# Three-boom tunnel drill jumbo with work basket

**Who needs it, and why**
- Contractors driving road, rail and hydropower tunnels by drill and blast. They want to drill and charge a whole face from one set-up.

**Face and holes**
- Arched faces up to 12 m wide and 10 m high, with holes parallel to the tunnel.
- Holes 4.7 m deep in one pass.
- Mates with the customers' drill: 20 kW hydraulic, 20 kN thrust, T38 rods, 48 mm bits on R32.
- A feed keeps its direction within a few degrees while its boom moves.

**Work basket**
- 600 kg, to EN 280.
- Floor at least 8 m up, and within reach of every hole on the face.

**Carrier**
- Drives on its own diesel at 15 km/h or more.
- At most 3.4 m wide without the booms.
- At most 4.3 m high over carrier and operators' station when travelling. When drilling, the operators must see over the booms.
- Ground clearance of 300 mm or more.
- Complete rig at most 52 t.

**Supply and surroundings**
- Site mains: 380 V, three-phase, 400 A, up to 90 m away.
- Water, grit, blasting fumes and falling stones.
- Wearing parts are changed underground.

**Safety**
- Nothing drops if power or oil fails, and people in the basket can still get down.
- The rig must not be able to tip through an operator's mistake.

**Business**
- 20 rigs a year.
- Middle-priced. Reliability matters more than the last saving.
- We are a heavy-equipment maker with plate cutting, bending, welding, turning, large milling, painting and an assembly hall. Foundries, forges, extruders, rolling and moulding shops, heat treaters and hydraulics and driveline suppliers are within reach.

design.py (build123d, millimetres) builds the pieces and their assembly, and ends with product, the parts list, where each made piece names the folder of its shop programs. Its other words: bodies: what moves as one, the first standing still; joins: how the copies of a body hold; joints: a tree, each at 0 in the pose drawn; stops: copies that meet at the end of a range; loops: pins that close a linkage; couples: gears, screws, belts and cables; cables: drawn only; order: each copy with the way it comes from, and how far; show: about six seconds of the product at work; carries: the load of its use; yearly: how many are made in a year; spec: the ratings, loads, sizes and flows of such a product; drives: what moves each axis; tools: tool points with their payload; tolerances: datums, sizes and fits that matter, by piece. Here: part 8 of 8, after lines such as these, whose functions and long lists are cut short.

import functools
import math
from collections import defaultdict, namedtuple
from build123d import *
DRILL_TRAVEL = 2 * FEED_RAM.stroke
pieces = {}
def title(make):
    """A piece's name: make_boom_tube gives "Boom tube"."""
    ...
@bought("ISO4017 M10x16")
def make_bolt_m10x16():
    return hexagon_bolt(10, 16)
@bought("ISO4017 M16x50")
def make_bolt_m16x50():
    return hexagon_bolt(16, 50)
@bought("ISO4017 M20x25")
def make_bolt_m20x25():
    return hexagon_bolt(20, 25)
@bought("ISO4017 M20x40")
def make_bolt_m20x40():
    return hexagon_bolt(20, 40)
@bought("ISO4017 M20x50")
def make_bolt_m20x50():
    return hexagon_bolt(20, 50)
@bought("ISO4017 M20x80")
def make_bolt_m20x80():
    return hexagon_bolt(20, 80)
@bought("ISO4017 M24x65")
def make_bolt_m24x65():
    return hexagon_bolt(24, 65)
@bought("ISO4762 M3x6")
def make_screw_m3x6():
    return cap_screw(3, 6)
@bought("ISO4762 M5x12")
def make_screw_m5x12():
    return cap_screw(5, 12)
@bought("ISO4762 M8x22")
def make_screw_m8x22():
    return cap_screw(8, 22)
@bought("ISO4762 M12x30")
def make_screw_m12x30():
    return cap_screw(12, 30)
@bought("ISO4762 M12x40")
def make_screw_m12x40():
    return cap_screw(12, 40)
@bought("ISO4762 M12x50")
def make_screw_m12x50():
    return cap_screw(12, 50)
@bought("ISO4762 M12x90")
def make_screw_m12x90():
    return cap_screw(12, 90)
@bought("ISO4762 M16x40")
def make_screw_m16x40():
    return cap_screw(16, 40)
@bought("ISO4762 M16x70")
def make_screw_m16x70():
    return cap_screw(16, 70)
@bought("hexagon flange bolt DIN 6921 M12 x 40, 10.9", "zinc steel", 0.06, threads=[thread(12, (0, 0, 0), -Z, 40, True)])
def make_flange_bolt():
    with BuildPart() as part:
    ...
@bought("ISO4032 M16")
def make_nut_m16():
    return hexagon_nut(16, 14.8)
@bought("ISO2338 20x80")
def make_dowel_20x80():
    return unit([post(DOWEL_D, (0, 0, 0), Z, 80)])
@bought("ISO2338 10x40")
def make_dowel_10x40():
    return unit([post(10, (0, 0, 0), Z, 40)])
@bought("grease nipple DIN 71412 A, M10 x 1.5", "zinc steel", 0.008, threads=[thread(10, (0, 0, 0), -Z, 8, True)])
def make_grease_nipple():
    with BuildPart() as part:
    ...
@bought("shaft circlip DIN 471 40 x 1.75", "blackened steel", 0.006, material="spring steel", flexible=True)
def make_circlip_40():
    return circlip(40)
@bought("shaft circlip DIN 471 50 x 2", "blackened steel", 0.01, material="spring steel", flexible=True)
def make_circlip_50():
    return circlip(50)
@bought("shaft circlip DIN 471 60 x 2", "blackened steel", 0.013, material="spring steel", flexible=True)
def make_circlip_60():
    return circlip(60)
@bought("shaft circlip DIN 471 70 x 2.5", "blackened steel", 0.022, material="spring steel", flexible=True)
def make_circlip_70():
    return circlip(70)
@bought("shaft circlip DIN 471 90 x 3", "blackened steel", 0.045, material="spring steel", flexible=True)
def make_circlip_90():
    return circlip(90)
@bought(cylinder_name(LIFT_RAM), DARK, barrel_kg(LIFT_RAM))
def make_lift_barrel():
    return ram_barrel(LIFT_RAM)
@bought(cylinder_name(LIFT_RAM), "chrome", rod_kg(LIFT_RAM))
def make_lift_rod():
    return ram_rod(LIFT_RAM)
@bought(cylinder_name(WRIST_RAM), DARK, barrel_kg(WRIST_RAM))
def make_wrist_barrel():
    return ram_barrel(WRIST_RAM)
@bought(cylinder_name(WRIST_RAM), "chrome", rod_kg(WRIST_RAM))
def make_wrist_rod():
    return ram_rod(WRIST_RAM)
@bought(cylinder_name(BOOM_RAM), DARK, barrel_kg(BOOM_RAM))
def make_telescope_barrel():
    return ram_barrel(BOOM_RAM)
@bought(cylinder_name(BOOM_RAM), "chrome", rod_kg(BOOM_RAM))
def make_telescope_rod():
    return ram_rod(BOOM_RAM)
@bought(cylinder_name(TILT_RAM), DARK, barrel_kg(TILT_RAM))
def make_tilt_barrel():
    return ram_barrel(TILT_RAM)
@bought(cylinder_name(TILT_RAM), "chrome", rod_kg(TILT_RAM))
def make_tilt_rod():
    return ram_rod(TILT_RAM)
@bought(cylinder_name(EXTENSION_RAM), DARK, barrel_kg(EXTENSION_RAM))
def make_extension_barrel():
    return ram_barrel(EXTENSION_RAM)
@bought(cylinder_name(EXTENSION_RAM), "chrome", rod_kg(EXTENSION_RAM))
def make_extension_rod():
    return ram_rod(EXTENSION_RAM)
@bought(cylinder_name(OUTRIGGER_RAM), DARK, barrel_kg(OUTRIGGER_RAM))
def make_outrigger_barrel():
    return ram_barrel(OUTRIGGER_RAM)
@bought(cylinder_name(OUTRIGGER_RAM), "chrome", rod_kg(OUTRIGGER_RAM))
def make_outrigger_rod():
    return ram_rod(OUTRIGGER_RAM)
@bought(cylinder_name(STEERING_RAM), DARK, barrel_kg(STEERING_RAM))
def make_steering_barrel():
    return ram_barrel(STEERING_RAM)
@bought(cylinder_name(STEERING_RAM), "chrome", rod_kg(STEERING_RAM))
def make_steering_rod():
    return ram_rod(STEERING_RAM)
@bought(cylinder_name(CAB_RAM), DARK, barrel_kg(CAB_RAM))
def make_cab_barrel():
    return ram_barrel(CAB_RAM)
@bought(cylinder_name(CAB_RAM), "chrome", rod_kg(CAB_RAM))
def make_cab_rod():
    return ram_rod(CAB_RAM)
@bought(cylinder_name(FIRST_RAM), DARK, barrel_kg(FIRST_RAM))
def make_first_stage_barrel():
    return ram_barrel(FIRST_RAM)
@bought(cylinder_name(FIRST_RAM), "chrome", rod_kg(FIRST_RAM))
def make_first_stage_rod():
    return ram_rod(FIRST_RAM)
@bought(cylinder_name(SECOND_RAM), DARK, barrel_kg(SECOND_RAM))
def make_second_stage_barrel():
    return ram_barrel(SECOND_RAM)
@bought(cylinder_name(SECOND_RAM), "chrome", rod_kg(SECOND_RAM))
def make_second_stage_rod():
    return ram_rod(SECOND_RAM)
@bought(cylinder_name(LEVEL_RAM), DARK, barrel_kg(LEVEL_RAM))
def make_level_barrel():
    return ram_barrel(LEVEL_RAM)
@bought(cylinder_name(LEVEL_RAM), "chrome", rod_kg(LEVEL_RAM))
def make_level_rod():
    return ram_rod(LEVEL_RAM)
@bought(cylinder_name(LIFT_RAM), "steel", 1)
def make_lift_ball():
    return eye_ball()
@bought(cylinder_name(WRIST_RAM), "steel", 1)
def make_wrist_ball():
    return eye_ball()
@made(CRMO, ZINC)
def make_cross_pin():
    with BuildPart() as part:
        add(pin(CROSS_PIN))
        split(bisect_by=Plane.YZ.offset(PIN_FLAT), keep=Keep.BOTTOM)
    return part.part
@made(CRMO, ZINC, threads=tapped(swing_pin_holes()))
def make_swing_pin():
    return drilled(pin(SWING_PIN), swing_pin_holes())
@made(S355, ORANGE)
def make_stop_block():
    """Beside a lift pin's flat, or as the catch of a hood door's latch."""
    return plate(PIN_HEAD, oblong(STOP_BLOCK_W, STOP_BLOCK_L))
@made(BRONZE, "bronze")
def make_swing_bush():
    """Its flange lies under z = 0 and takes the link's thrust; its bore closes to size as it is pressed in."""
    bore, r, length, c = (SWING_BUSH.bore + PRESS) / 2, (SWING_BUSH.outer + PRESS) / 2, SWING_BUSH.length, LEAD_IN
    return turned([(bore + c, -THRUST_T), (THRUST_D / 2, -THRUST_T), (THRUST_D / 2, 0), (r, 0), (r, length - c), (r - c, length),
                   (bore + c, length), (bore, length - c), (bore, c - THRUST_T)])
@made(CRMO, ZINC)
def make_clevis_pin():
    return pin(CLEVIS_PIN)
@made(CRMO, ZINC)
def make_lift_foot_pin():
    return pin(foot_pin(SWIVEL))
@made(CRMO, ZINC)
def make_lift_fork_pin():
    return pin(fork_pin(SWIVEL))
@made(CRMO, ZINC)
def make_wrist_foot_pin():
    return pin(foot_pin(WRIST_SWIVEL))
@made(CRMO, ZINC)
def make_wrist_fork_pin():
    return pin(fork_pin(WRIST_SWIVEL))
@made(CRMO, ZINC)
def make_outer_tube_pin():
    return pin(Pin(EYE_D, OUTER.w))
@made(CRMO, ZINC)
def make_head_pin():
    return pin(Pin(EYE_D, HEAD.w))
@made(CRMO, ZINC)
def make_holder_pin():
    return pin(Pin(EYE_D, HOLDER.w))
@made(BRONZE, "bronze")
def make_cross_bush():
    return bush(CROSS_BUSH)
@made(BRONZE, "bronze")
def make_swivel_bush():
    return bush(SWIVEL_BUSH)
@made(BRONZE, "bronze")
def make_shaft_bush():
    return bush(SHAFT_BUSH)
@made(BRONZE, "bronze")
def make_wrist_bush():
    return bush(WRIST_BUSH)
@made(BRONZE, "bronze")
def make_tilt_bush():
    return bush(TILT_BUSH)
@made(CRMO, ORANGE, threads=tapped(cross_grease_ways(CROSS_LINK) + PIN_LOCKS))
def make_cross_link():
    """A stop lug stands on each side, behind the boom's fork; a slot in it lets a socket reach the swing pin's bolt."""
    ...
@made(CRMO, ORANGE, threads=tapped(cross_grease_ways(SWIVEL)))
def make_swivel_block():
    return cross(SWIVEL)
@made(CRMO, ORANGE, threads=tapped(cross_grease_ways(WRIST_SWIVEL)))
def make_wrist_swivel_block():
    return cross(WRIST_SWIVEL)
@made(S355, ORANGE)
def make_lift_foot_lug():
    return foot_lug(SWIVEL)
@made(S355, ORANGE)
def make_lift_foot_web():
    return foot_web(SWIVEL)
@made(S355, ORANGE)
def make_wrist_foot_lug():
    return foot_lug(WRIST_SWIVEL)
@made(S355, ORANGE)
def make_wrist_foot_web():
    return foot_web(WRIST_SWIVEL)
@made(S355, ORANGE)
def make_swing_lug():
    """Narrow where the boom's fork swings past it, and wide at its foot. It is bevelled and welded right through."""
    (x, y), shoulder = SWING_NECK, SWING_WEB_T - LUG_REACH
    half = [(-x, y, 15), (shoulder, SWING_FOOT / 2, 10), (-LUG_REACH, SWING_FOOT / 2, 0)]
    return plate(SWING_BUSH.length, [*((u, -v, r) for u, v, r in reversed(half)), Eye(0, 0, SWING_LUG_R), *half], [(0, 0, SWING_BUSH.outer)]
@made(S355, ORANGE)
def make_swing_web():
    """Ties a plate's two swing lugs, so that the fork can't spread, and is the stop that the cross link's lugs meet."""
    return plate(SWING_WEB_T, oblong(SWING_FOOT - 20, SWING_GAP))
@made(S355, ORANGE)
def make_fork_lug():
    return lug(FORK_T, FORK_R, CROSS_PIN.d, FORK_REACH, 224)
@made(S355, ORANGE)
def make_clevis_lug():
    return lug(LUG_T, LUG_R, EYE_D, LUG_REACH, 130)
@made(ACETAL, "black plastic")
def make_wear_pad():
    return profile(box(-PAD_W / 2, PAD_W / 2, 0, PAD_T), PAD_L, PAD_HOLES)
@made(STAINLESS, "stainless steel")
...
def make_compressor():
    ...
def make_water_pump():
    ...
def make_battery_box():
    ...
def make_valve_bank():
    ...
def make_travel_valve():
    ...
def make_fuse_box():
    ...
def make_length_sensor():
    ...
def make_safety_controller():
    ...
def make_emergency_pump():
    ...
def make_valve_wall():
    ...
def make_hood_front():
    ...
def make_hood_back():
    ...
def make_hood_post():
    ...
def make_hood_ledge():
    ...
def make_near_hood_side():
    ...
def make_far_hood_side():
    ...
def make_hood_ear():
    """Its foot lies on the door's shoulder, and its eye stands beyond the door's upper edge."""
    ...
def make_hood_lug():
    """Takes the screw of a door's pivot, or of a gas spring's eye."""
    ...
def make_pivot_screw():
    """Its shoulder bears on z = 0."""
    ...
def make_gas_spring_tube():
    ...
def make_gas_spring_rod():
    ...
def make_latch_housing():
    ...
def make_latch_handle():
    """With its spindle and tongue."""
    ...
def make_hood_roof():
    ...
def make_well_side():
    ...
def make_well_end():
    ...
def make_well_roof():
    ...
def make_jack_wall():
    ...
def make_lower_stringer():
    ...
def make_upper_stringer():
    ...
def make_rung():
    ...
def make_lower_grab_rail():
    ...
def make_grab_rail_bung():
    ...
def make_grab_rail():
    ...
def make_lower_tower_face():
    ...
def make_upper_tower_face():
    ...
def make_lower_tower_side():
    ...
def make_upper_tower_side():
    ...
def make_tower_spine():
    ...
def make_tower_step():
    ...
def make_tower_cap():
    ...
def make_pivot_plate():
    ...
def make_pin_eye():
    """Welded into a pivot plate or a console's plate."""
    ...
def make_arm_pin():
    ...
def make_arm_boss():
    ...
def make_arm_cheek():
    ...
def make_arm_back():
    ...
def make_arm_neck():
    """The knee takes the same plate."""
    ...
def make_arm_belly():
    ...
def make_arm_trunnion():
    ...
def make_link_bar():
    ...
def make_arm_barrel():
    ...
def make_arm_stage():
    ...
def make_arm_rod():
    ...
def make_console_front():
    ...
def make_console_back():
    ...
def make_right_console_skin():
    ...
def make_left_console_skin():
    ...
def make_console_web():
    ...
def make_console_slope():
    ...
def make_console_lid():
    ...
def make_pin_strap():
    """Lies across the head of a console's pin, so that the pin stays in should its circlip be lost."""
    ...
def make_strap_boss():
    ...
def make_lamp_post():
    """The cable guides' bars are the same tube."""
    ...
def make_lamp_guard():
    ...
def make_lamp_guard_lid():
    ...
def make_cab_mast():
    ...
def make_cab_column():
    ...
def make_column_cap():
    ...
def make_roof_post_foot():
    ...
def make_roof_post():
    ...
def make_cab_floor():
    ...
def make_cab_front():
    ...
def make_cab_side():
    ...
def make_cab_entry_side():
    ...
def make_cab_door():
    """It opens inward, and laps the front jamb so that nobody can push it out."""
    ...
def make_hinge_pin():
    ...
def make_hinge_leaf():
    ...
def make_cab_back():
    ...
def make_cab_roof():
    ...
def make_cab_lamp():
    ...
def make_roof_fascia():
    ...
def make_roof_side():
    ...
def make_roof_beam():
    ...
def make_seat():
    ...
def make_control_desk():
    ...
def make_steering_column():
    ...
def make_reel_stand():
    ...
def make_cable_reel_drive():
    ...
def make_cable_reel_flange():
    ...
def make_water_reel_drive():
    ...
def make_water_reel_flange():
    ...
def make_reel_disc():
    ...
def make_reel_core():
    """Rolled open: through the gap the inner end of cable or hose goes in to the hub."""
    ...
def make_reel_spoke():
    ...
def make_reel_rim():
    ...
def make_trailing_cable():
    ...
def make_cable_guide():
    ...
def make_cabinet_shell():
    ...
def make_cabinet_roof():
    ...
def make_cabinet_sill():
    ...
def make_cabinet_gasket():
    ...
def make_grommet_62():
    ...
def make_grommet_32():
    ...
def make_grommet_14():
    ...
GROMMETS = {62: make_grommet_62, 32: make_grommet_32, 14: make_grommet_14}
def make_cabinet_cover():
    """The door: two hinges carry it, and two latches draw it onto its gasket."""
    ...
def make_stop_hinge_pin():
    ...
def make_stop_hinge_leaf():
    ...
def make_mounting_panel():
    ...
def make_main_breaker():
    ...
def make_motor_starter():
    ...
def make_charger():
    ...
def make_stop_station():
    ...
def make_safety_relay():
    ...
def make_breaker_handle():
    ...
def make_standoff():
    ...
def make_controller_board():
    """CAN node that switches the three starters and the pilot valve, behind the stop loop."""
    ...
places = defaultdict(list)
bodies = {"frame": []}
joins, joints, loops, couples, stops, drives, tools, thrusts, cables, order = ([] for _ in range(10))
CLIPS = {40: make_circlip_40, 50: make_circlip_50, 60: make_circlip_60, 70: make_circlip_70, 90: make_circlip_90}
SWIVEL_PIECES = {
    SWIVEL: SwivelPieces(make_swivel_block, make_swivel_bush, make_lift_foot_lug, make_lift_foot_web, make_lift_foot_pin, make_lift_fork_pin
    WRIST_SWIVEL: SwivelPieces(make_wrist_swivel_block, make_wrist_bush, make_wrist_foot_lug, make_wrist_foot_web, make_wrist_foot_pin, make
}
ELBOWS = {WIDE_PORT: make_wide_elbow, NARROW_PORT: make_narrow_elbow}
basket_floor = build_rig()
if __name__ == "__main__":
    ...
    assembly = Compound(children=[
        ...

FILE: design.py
        *[place * make_feed_beam_tail() for place in places[make_feed_beam_tail]],  # Feed beam tail
        *[place * make_rail_cover() for place in places[make_rail_cover]],  # Rail cover
        *[place * make_narrow_nose_plate() for place in places[make_narrow_nose_plate]],  # Narrow nose plate
        *[place * make_wide_nose_plate() for place in places[make_wide_nose_plate]],  # Wide nose plate
        *[place * make_nose_block() for place in places[make_nose_block]],  # Nose block
        *[place * make_guide_bush() for place in places[make_guide_bush]],  # Guide bush
        *[place * make_nose_buffer() for place in places[make_nose_buffer]],  # Nose buffer
        *[place * make_tail_plate() for place in places[make_tail_plate]],  # Tail plate
        *[place * make_beam_foot() for place in places[make_beam_foot]],  # Beam foot
        *[place * make_short_lug() for place in places[make_short_lug]],  # Short lug
        *[place * make_rack_arm() for place in places[make_rack_arm]],  # Rack arm
        *[place * make_rack_jaw() for place in places[make_rack_jaw]],  # Rack jaw
        *[place * make_moving_jaw() for place in places[make_moving_jaw]],  # Moving jaw
        *[place * make_grip_barrel() for place in places[make_grip_barrel]],  # Grip barrel
        *[place * make_grip_rod() for place in places[make_grip_rod]],  # Grip rod
        *[place * make_nose_fork() for place in places[make_nose_fork]],  # Nose fork
        *[place * make_side_strip() for place in places[make_side_strip]],  # Side strip
        *[place * make_beam_rope_anchor() for place in places[make_beam_rope_anchor]],  # Beam rope anchor
        *[place * make_anchor_ear() for place in places[make_anchor_ear]],  # Anchor ear
        *[place * make_sled_rope_anchor() for place in places[make_sled_rope_anchor]],  # Sled rope anchor
        *[place * make_rope_terminal() for place in places[make_rope_terminal]],  # Rope terminal
        *[place * make_bulkhead_arm() for place in places[make_bulkhead_arm]],  # Bulkhead arm
        *[place * make_hose_block() for place in places[make_hose_block]],  # Hose block
        *[place * make_hose_end() for place in places[make_hose_end]],  # Hose end
        *[place * make_feed_barrel() for place in places[make_feed_barrel]],  # Feed barrel
        *[place * make_feed_rod() for place in places[make_feed_rod]],  # Feed rod
        *[place * make_carriage_plate() for place in places[make_carriage_plate]],  # Carriage plate
        *[place * make_sheave_axle() for place in places[make_sheave_axle]],  # Sheave axle
        *[place * make_drum_axle() for place in places[make_drum_axle]],  # Drum axle
        *[place * make_rope_sheave() for place in places[make_rope_sheave]],  # Rope sheave
        *[place * make_dry_bush() for place in places[make_dry_bush]],  # Dry bush
        *[place * make_middle_guide() for place in places[make_middle_guide]],  # Middle guide
        *[place * make_flanged_guide_bush() for place in places[make_flanged_guide_bush]],  # Flanged guide bush
        *[place * make_drum_shell() for place in places[make_drum_shell]],  # Drum shell
        *[place * make_drum_flange() for place in places[make_drum_flange]],  # Drum flange
        *[place * make_drum_hub() for place in places[make_drum_hub]],  # Drum hub
        *[place * make_sled_plate() for place in places[make_sled_plate]],  # Sled plate
        *[place * make_rock_drill() for place in places[make_rock_drill]],  # Rock drill
        *[place * make_shank_adapter() for place in places[make_shank_adapter]],  # Shank adapter
        *[place * make_coupling_sleeve() for place in places[make_coupling_sleeve]],  # Coupling sleeve
        *[place * make_drill_rod() for place in places[make_drill_rod]],  # Drill rod
        *[place * make_button_bit() for place in places[make_button_bit]],  # Button bit
        *[place * make_basket_tube() for place in places[make_basket_tube]],  # Basket tube
        *[place * make_second_tube() for place in places[make_second_tube]],  # Second tube
        *[place * make_third_tube() for place in places[make_third_tube]],  # Third tube
        *[place * make_basket_collar() for place in places[make_basket_collar]],  # Basket collar
        *[place * make_second_collar() for place in places[make_second_collar]],  # Second collar
        *[place * make_inner_collar() for place in places[make_inner_collar]],  # Inner collar
        *[place * make_inner_tube_pin() for place in places[make_inner_tube_pin]],  # Inner tube pin
        *[place * make_head_cheek() for place in places[make_head_cheek]],  # Head cheek
        *[place * make_head_sole() for place in places[make_head_sole]],  # Head sole
        *[place * make_head_boss() for place in places[make_head_boss]],  # Head boss
        *[place * make_basket_lug() for place in places[make_basket_lug]],  # Basket lug
        *[place * make_load_pin() for place in places[make_load_pin]],  # Load pin
        *[place * make_floor_beam() for place in places[make_floor_beam]],  # Floor beam
        *[place * make_floor_joist() for place in places[make_floor_joist]],  # Floor joist
        *[place * make_basket_floor() for place in places[make_basket_floor]],  # Basket floor
        *[place * make_toe_board() for place in places[make_toe_board]],  # Toe board
        *[place * make_railing() for place in places[make_railing]],  # Railing
        *[place * make_railing_post() for place in places[make_railing_post]],  # Railing post
        *[place * make_upper_railing_post() for place in places[make_upper_railing_post]],  # Upper railing post
        *[place * make_front_knee_rail() for place in places[make_front_knee_rail]],  # Front knee rail
        *[place * make_rear_knee_rail() for place in places[make_rear_knee_rail]],  # Rear knee rail
        *[place * make_gate_post() for place in places[make_gate_post]],  # Gate post
        *[place * make_gate_sleeve() for place in places[make_gate_sleeve]],  # Gate sleeve
        *[place * make_gate_bar() for place in places[make_gate_bar]],  # Gate bar
        *[place * make_front_side_joist() for place in places[make_front_side_joist]],  # Front side joist
        *[place * make_rear_side_joist() for place in places[make_rear_side_joist]],  # Rear side joist
        *[place * make_stanchion() for place in places[make_stanchion]],  # Stanchion
        *[place * make_stanchion_bridge() for place in places[make_stanchion_bridge]],  # Stanchion bridge
        *[place * make_basket_valve() for place in places[make_basket_valve]],  # Basket valve
        *[place * make_canopy_tube() for place in places[make_canopy_tube]],  # Canopy tube
        *[place * make_canopy_bung() for place in places[make_canopy_bung]],  # Canopy bung
        *[place * make_canopy_tie() for place in places[make_canopy_tie]],  # Canopy tie
        *[place * make_canopy() for place in places[make_canopy]],  # Canopy
        *[place * make_frame_rail() for place in places[make_frame_rail]],  # Frame rail
        *[place * make_axle_seat() for place in places[make_axle_seat]],  # Axle seat
        *[place * make_trunnion_seat() for place in places[make_trunnion_seat]],  # Trunnion seat
        *[place * make_gearbox_seat() for place in places[make_gearbox_seat]],  # Gearbox seat
        *[place * make_frame_web() for place in places[make_frame_web]],  # Frame web
        *[place * make_cylinder_bearer() for place in places[make_cylinder_bearer]],  # Cylinder bearer
        *[place * make_front_deck() for place in places[make_front_deck]],  # Front deck
        *[place * make_middle_deck() for place in places[make_middle_deck]],  # Middle deck
        *[place * make_port_pad() for place in places[make_port_pad]],  # Port pad
        *[place * make_dip_pipe() for place in places[make_dip_pipe]],  # Dip pipe
        *[place * make_wide_elbow() for place in places[make_wide_elbow]],  # Wide elbow
        *[place * make_narrow_elbow() for place in places[make_narrow_elbow]],  # Narrow elbow
        *[place * make_standpipe() for place in places[make_standpipe]],  # Standpipe
        *[place * make_filler_neck() for place in places[make_filler_neck]],  # Filler neck
        *[place * make_filler_cap() for place in places[make_filler_cap]],  # Filler cap
        *[place * make_tank_hatch() for place in places[make_tank_hatch]],  # Tank hatch
        *[place * make_hatch_gasket() for place in places[make_hatch_gasket]],  # Hatch gasket
        *[place * make_drain_plug() for place in places[make_drain_plug]],  # Drain plug
        *[place * make_step_deck() for place in places[make_step_deck]],  # Step deck
        *[place * make_engine_deck() for place in places[make_engine_deck]],  # Engine deck
        *[place * make_rear_deck() for place in places[make_rear_deck]],  # Rear deck
        *[place * make_pack_deck() for place in places[make_pack_deck]],  # Pack deck
        *[place * make_reel_bracket() for place in places[make_reel_bracket]],  # Reel bracket
        *[place * make_tail_deck() for place in places[make_tail_deck]],  # Tail deck
        *[place * make_bumper() for place in places[make_bumper]],  # Bumper
        *[place * make_rear_skirt() for place in places[make_rear_skirt]],  # Rear skirt
        *[place * make_tank_wall() for place in places[make_tank_wall]],  # Tank wall
        *[place * make_ladder_tank_wall() for place in places[make_ladder_tank_wall]],  # Ladder tank wall
        *[place * make_toe_recess() for place in places[make_toe_recess]],  # Toe recess
        *[place * make_tank_floor() for place in places[make_tank_floor]],  # Tank floor
        *[place * make_tank_side() for place in places[make_tank_side]],  # Tank side
        *[place * make_tank_end() for place in places[make_tank_end]],  # Tank end
        *[place * make_nose_cheek() for place in places[make_nose_cheek]],  # Nose cheek
        *[place * make_nose_slope() for place in places[make_nose_slope]],  # Nose slope
        *[place * make_nose_front() for place in places[make_nose_front]],  # Nose front
        *[place * make_lamp_box() for place in places[make_lamp_box]],  # Lamp box
        *[place * make_lamp_box_lid() for place in places[make_lamp_box_lid]],  # Lamp box lid
        *[place * make_lamp_housing() for place in places[make_lamp_housing]],  # Lamp housing
        *[place * make_lamp_lens() for place in places[make_lamp_lens]],  # Lamp lens
        *[place * make_front_beam() for place in places[make_front_beam]],  # Front beam
        *[place * make_beam_collar() for place in places[make_beam_collar]],  # Beam collar
        *[place * make_beam_gusset() for place in places[make_beam_gusset]],  # Beam gusset
        *[place * make_outrigger() for place in places[make_outrigger]],  # Outrigger
        *[place * make_front_beam_pin() for place in places[make_front_beam_pin]],  # Front beam pin
        *[place * make_jack_channel() for place in places[make_jack_channel]],  # Jack channel
        *[place * make_jack_head() for place in places[make_jack_head]],  # Jack head
        *[place * make_jack_guide() for place in places[make_jack_guide]],  # Jack guide
        *[place * make_jack_barrel() for place in places[make_jack_barrel]],  # Jack barrel
        *[place * make_jack_rod() for place in places[make_jack_rod]],  # Jack rod
        *[place * make_jack_socket() for place in places[make_jack_socket]],  # Jack socket
        *[place * make_jack_foot() for place in places[make_jack_foot]],  # Jack foot
        *[place * make_mudguard() for place in places[make_mudguard]],  # Mudguard
        *[place * make_front_pinion() for place in places[make_front_pinion]],  # Front pinion
        *[place * make_rear_pinion() for place in places[make_rear_pinion]],  # Rear pinion
        *[place * make_half_shafts() for place in places[make_half_shafts]],  # Half shafts
        *[place * make_front_axle() for place in places[make_front_axle]],  # Front axle
        *[place * make_front_hub() for place in places[make_front_hub]],  # Front hub
        *[place * make_rear_hub() for place in places[make_rear_hub]],  # Rear hub
        *[place * make_rear_axle() for place in places[make_rear_axle]],  # Rear axle
        *[place * make_axle_trunnion() for place in places[make_axle_trunnion]],  # Axle trunnion
        *[place * make_steering_knuckle() for place in places[make_steering_knuckle]],  # Steering knuckle
        *[place * make_track_arm() for place in places[make_track_arm]],  # Track arm
        *[place * make_track_rod() for place in places[make_track_rod]],  # Track rod
        *[place * make_wheel_rim() for place in places[make_wheel_rim]],  # Wheel rim
        *[place * make_tyre() for place in places[make_tyre]],  # Tyre
        *[place * make_wheel_nut() for place in places[make_wheel_nut]],  # Wheel nut
        *[place * make_front_shaft() for place in places[make_front_shaft]],  # Front shaft
        *[place * make_rear_shaft() for place in places[make_rear_shaft]],  # Rear shaft
        *[place * make_transmission() for place in places[make_transmission]],  # Transmission
        *[place * make_output_shaft() for place in places[make_output_shaft]],  # Output shaft
        *[place * make_layshaft() for place in places[make_layshaft]],  # Layshaft
        *[place * make_input_shaft() for place in places[make_input_shaft]],  # Input shaft
        *[place * make_engine() for place in places[make_engine]],  # Engine
        *[place * make_engine_shaft() for place in places[make_engine_shaft]],  # Engine shaft
        *[place * make_radiator() for place in places[make_radiator]],  # Radiator
        *[place * make_main_motor() for place in places[make_main_motor]],  # Main motor
        *[place * make_main_pump() for place in places[make_main_pump]],  # Main pump
        *[place * make_compressor() for place in places[make_compressor]],  # Compressor
        *[place * make_water_pump() for place in places[make_water_pump]],  # Water pump
        *[place * make_battery_box() for place in places[make_battery_box]],  # Battery box
        *[place * make_valve_bank() for place in places[make_valve_bank]],  # Valve bank
        *[place * make_travel_valve() for place in places[make_travel_valve]],  # Travel valve
        *[place * make_fuse_box() for place in places[make_fuse_box]],  # Fuse box
        *[place * make_length_sensor() for place in places[make_length_sensor]],  # Length sensor
        *[place * make_safety_controller() for place in places[make_safety_controller]],  # Safety controller
        *[place * make_emergency_pump() for place in places[make_emergency_pump]],  # Emergency pump
        *[place * make_valve_wall() for place in places[make_valve_wall]],  # Valve wall
        *[place * make_hood_front() for place in places[make_hood_front]],  # Hood front
        *[place * make_hood_back() for place in places[make_hood_back]],  # Hood back
        *[place * make_hood_post() for place in places[make_hood_post]],  # Hood post
        *[place * make_hood_ledge() for place in places[make_hood_ledge]],  # Hood ledge
        *[place * make_near_hood_side() for place in places[make_near_hood_side]],  # Near hood side
        *[place * make_far_hood_side() for place in places[make_far_hood_side]],  # Far hood side
        *[place * make_hood_ear() for place in places[make_hood_ear]],  # Hood ear
        *[place * make_hood_lug() for place in places[make_hood_lug]],  # Hood lug
        *[place * make_pivot_screw() for place in places[make_pivot_screw]],  # Pivot screw
        *[place * make_gas_spring_tube() for place in places[make_gas_spring_tube]],  # Gas spring tube
        *[place * make_gas_spring_rod() for place in places[make_gas_spring_rod]],  # Gas spring rod
        *[place * make_latch_housing() for place in places[make_latch_housing]],  # Latch housing
        *[place * make_latch_handle() for place in places[make_latch_handle]],  # Latch handle
        *[place * make_hood_roof() for place in places[make_hood_roof]],  # Hood roof
        *[place * make_well_side() for place in places[make_well_side]],  # Well side
        *[place * make_well_end() for place in places[make_well_end]],  # Well end
        *[place * make_well_roof() for place in places[make_well_roof]],  # Well roof
        *[place * make_jack_wall() for place in places[make_jack_wall]],  # Jack wall
        *[place * make_lower_stringer() for place in places[make_lower_stringer]],  # Lower stringer
        *[place * make_upper_stringer() for place in places[make_upper_stringer]],  # Upper stringer
        *[place * make_rung() for place in places[make_rung]],  # Rung
        *[place * make_lower_grab_rail() for place in places[make_lower_grab_rail]],  # Lower grab rail
        *[place * make_grab_rail_bung() for place in places[make_grab_rail_bung]],  # Grab rail bung
        *[place * make_grab_rail() for place in places[make_grab_rail]],  # Grab rail
        *[place * make_lower_tower_face() for place in places[make_lower_tower_face]],  # Lower tower face
        *[place * make_upper_tower_face() for place in places[make_upper_tower_face]],  # Upper tower face
        *[place * make_lower_tower_side() for place in places[make_lower_tower_side]],  # Lower tower side
        *[place * make_upper_tower_side() for place in places[make_upper_tower_side]],  # Upper tower side
        *[place * make_tower_spine() for place in places[make_tower_spine]],  # Tower spine
        *[place * make_tower_step() for place in places[make_tower_step]],  # Tower step
        *[place * make_tower_cap() for place in places[make_tower_cap]],  # Tower cap
        *[place * make_pivot_plate() for place in places[make_pivot_plate]],  # Pivot plate
        *[place * make_pin_eye() for place in places[make_pin_eye]],  # Pin eye
        *[place * make_arm_pin() for place in places[make_arm_pin]],  # Arm pin
        *[place * make_arm_boss() for place in places[make_arm_boss]],  # Arm boss
        *[place * make_arm_cheek() for place in places[make_arm_cheek]],  # Arm cheek
        *[place * make_arm_back() for place in places[make_arm_back]],  # Arm back
        *[place * make_arm_neck() for place in places[make_arm_neck]],  # Arm neck
        *[place * make_arm_belly() for place in places[make_arm_belly]],  # Arm belly
        *[place * make_arm_trunnion() for place in places[make_arm_trunnion]],  # Arm trunnion
        *[place * make_link_bar() for place in places[make_link_bar]],  # Link bar
        *[place * make_arm_barrel() for place in places[make_arm_barrel]],  # Arm barrel
        *[place * make_arm_stage() for place in places[make_arm_stage]],  # Arm stage
        *[place * make_arm_rod() for place in places[make_arm_rod]],  # Arm rod
        *[place * make_console_front() for place in places[make_console_front]],  # Console front
        *[place * make_console_back() for place in places[make_console_back]],  # Console back
        *[place * make_right_console_skin() for place in places[make_right_console_skin]],  # Right console skin
        *[place * make_left_console_skin() for place in places[make_left_console_skin]],  # Left console skin
        *[place * make_console_web() for place in places[make_console_web]],  # Console web
        *[place * make_console_slope() for place in places[make_console_slope]],  # Console slope
        *[place * make_console_lid() for place in places[make_console_lid]],  # Console lid
        *[place * make_pin_strap() for place in places[make_pin_strap]],  # Pin strap
        *[place * make_strap_boss() for place in places[make_strap_boss]],  # Strap boss
        *[place * make_lamp_post() for place in places[make_lamp_post]],  # Lamp post
        *[place * make_lamp_guard() for place in places[make_lamp_guard]],  # Lamp guard
        *[place * make_lamp_guard_lid() for place in places[make_lamp_guard_lid]],  # Lamp guard lid
        *[place * make_cab_mast() for place in places[make_cab_mast]],  # Cab mast
        *[place * make_cab_column() for place in places[make_cab_column]],  # Cab column
        *[place * make_column_cap() for place in places[make_column_cap]],  # Column cap
        *[place * make_roof_post_foot() for place in places[make_roof_post_foot]],  # Roof post foot
        *[place * make_roof_post() for place in places[make_roof_post]],  # Roof post
        *[place * make_cab_floor() for place in places[make_cab_floor]],  # Cab floor
        *[place * make_cab_front() for place in places[make_cab_front]],  # Cab front
        *[place * make_cab_side() for place in places[make_cab_side]],  # Cab side
        *[place * make_cab_entry_side() for place in places[make_cab_entry_side]],  # Cab entry side
        *[place * make_cab_door() for place in places[make_cab_door]],  # Cab door
        *[place * make_hinge_pin() for place in places[make_hinge_pin]],  # Hinge pin
        *[place * make_hinge_leaf() for place in places[make_hinge_leaf]],  # Hinge leaf
        *[place * make_cab_back() for place in places[make_cab_back]],  # Cab back
        *[place * make_cab_roof() for place in places[make_cab_roof]],  # Cab roof
        *[place * make_cab_lamp() for place in places[make_cab_lamp]],  # Cab lamp
        *[place * make_roof_fascia() for place in places[make_roof_fascia]],  # Roof fascia
        *[place * make_roof_side() for place in places[make_roof_side]],  # Roof side
        *[place * make_roof_beam() for place in places[make_roof_beam]],  # Roof beam
        *[place * make_seat() for place in places[make_seat]],  # Seat
        *[place * make_control_desk() for place in places[make_control_desk]],  # Control desk
        *[place * make_steering_column() for place in places[make_steering_column]],  # Steering column
        *[place * make_reel_stand() for place in places[make_reel_stand]],  # Reel stand
        *[place * make_cable_reel_drive() for place in places[make_cable_reel_drive]],  # Cable reel drive
        *[place * make_cable_reel_flange() for place in places[make_cable_reel_flange]],  # Cable reel flange

        *[place * make_water_reel_drive() for place in places[make_water_reel_drive]],  # Water reel drive
        *[place * make_water_reel_flange() for place in places[make_water_reel_flange]],  # Water reel flange
        *[place * make_reel_disc() for place in places[make_reel_disc]],  # Reel disc
        *[place * make_reel_core() for place in places[make_reel_core]],  # Reel core
        *[place * make_reel_spoke() for place in places[make_reel_spoke]],  # Reel spoke
        *[place * make_reel_rim() for place in places[make_reel_rim]],  # Reel rim
        *[place * make_trailing_cable() for place in places[make_trailing_cable]],  # Trailing cable
        *[place * make_cable_guide() for place in places[make_cable_guide]],  # Cable guide
        *[place * make_cabinet_shell() for place in places[make_cabinet_shell]],  # Cabinet shell
        *[place * make_cabinet_roof() for place in places[make_cabinet_roof]],  # Cabinet roof
        *[place * make_cabinet_sill() for place in places[make_cabinet_sill]],  # Cabinet sill
        *[place * make_cabinet_gasket() for place in places[make_cabinet_gasket]],  # Cabinet gasket
        *[place * make_grommet_62() for place in places[make_grommet_62]],  # Grommet 62
        *[place * make_grommet_32() for place in places[make_grommet_32]],  # Grommet 32
        *[place * make_grommet_14() for place in places[make_grommet_14]],  # Grommet 14
        *[place * make_cabinet_cover() for place in places[make_cabinet_cover]],  # Cabinet cover
        *[place * make_stop_hinge_pin() for place in places[make_stop_hinge_pin]],  # Stop hinge pin
        *[place * make_stop_hinge_leaf() for place in places[make_stop_hinge_leaf]],  # Stop hinge leaf
        *[place * make_mounting_panel() for place in places[make_mounting_panel]],  # Mounting panel
        *[place * make_main_breaker() for place in places[make_main_breaker]],  # Main breaker
        *[place * make_motor_starter() for place in places[make_motor_starter]],  # Motor starter
        *[place * make_charger() for place in places[make_charger]],  # Charger
        *[place * make_stop_station() for place in places[make_stop_station]],  # Stop station
        *[place * make_safety_relay() for place in places[make_safety_relay]],  # Safety relay
        *[place * make_breaker_handle() for place in places[make_breaker_handle]],  # Breaker handle
        *[place * make_standoff() for place in places[make_standoff]],  # Standoff
        *[place * make_controller_board() for place in places[make_controller_board]],  # Controller board
    ])

BOOMS = ("left", "middle", "right")


def all_booms(joint, value):
    return {f"{boom} {joint}": value for boom in BOOMS}

product = {
    "name": "Three-boom tunnel drill jumbo",
    "yearly": 20,
    "pieces": pieces,
    "bodies": bodies,
    "joins": joins,
    "joints": joints,
    "loops": loops,
    "couples": couples,
    "stops": stops,
    "drives": drives,
    "tools": tools,
    "cables": cables,
    "order": order,
    "tolerances": {"together": [[title(make_base_plate), title(seat)] for seat in (make_console_front, make_lower_tower_face, make_upper_tower_face)]},
    "carries": [{"on": [basket_floor], "newtons": 5900}],
    "spec": {"grams": 46_000_000, "loads": thrusts},
    "show": [
        {"move": {"middle telescope": -500, "middle swing": 8, "middle lift": -2, "middle wrist swing": -8, "middle wrist pitch": 2,
                  "left arm": -25, "left telescope": -400, "left roll-over": 25, "left feed extension": 500,
                  "right swing": -5, "right lift": 20, "right wrist swing": 5, "right wrist pitch": -20, "right roll-over": -25, "right feed tilt": 12, "right feed extension": 500,
                  "basket swing": -7, "basket lift": 8, "basket first stage": -1200, "basket second stage": -1000}, "seconds": 3},
        {"move": {**all_booms("drill feed", DRILL_TRAVEL - 70), **all_booms("drill rotation", 1440)}, "seconds": 3.5, "steady": True},
    ],
}
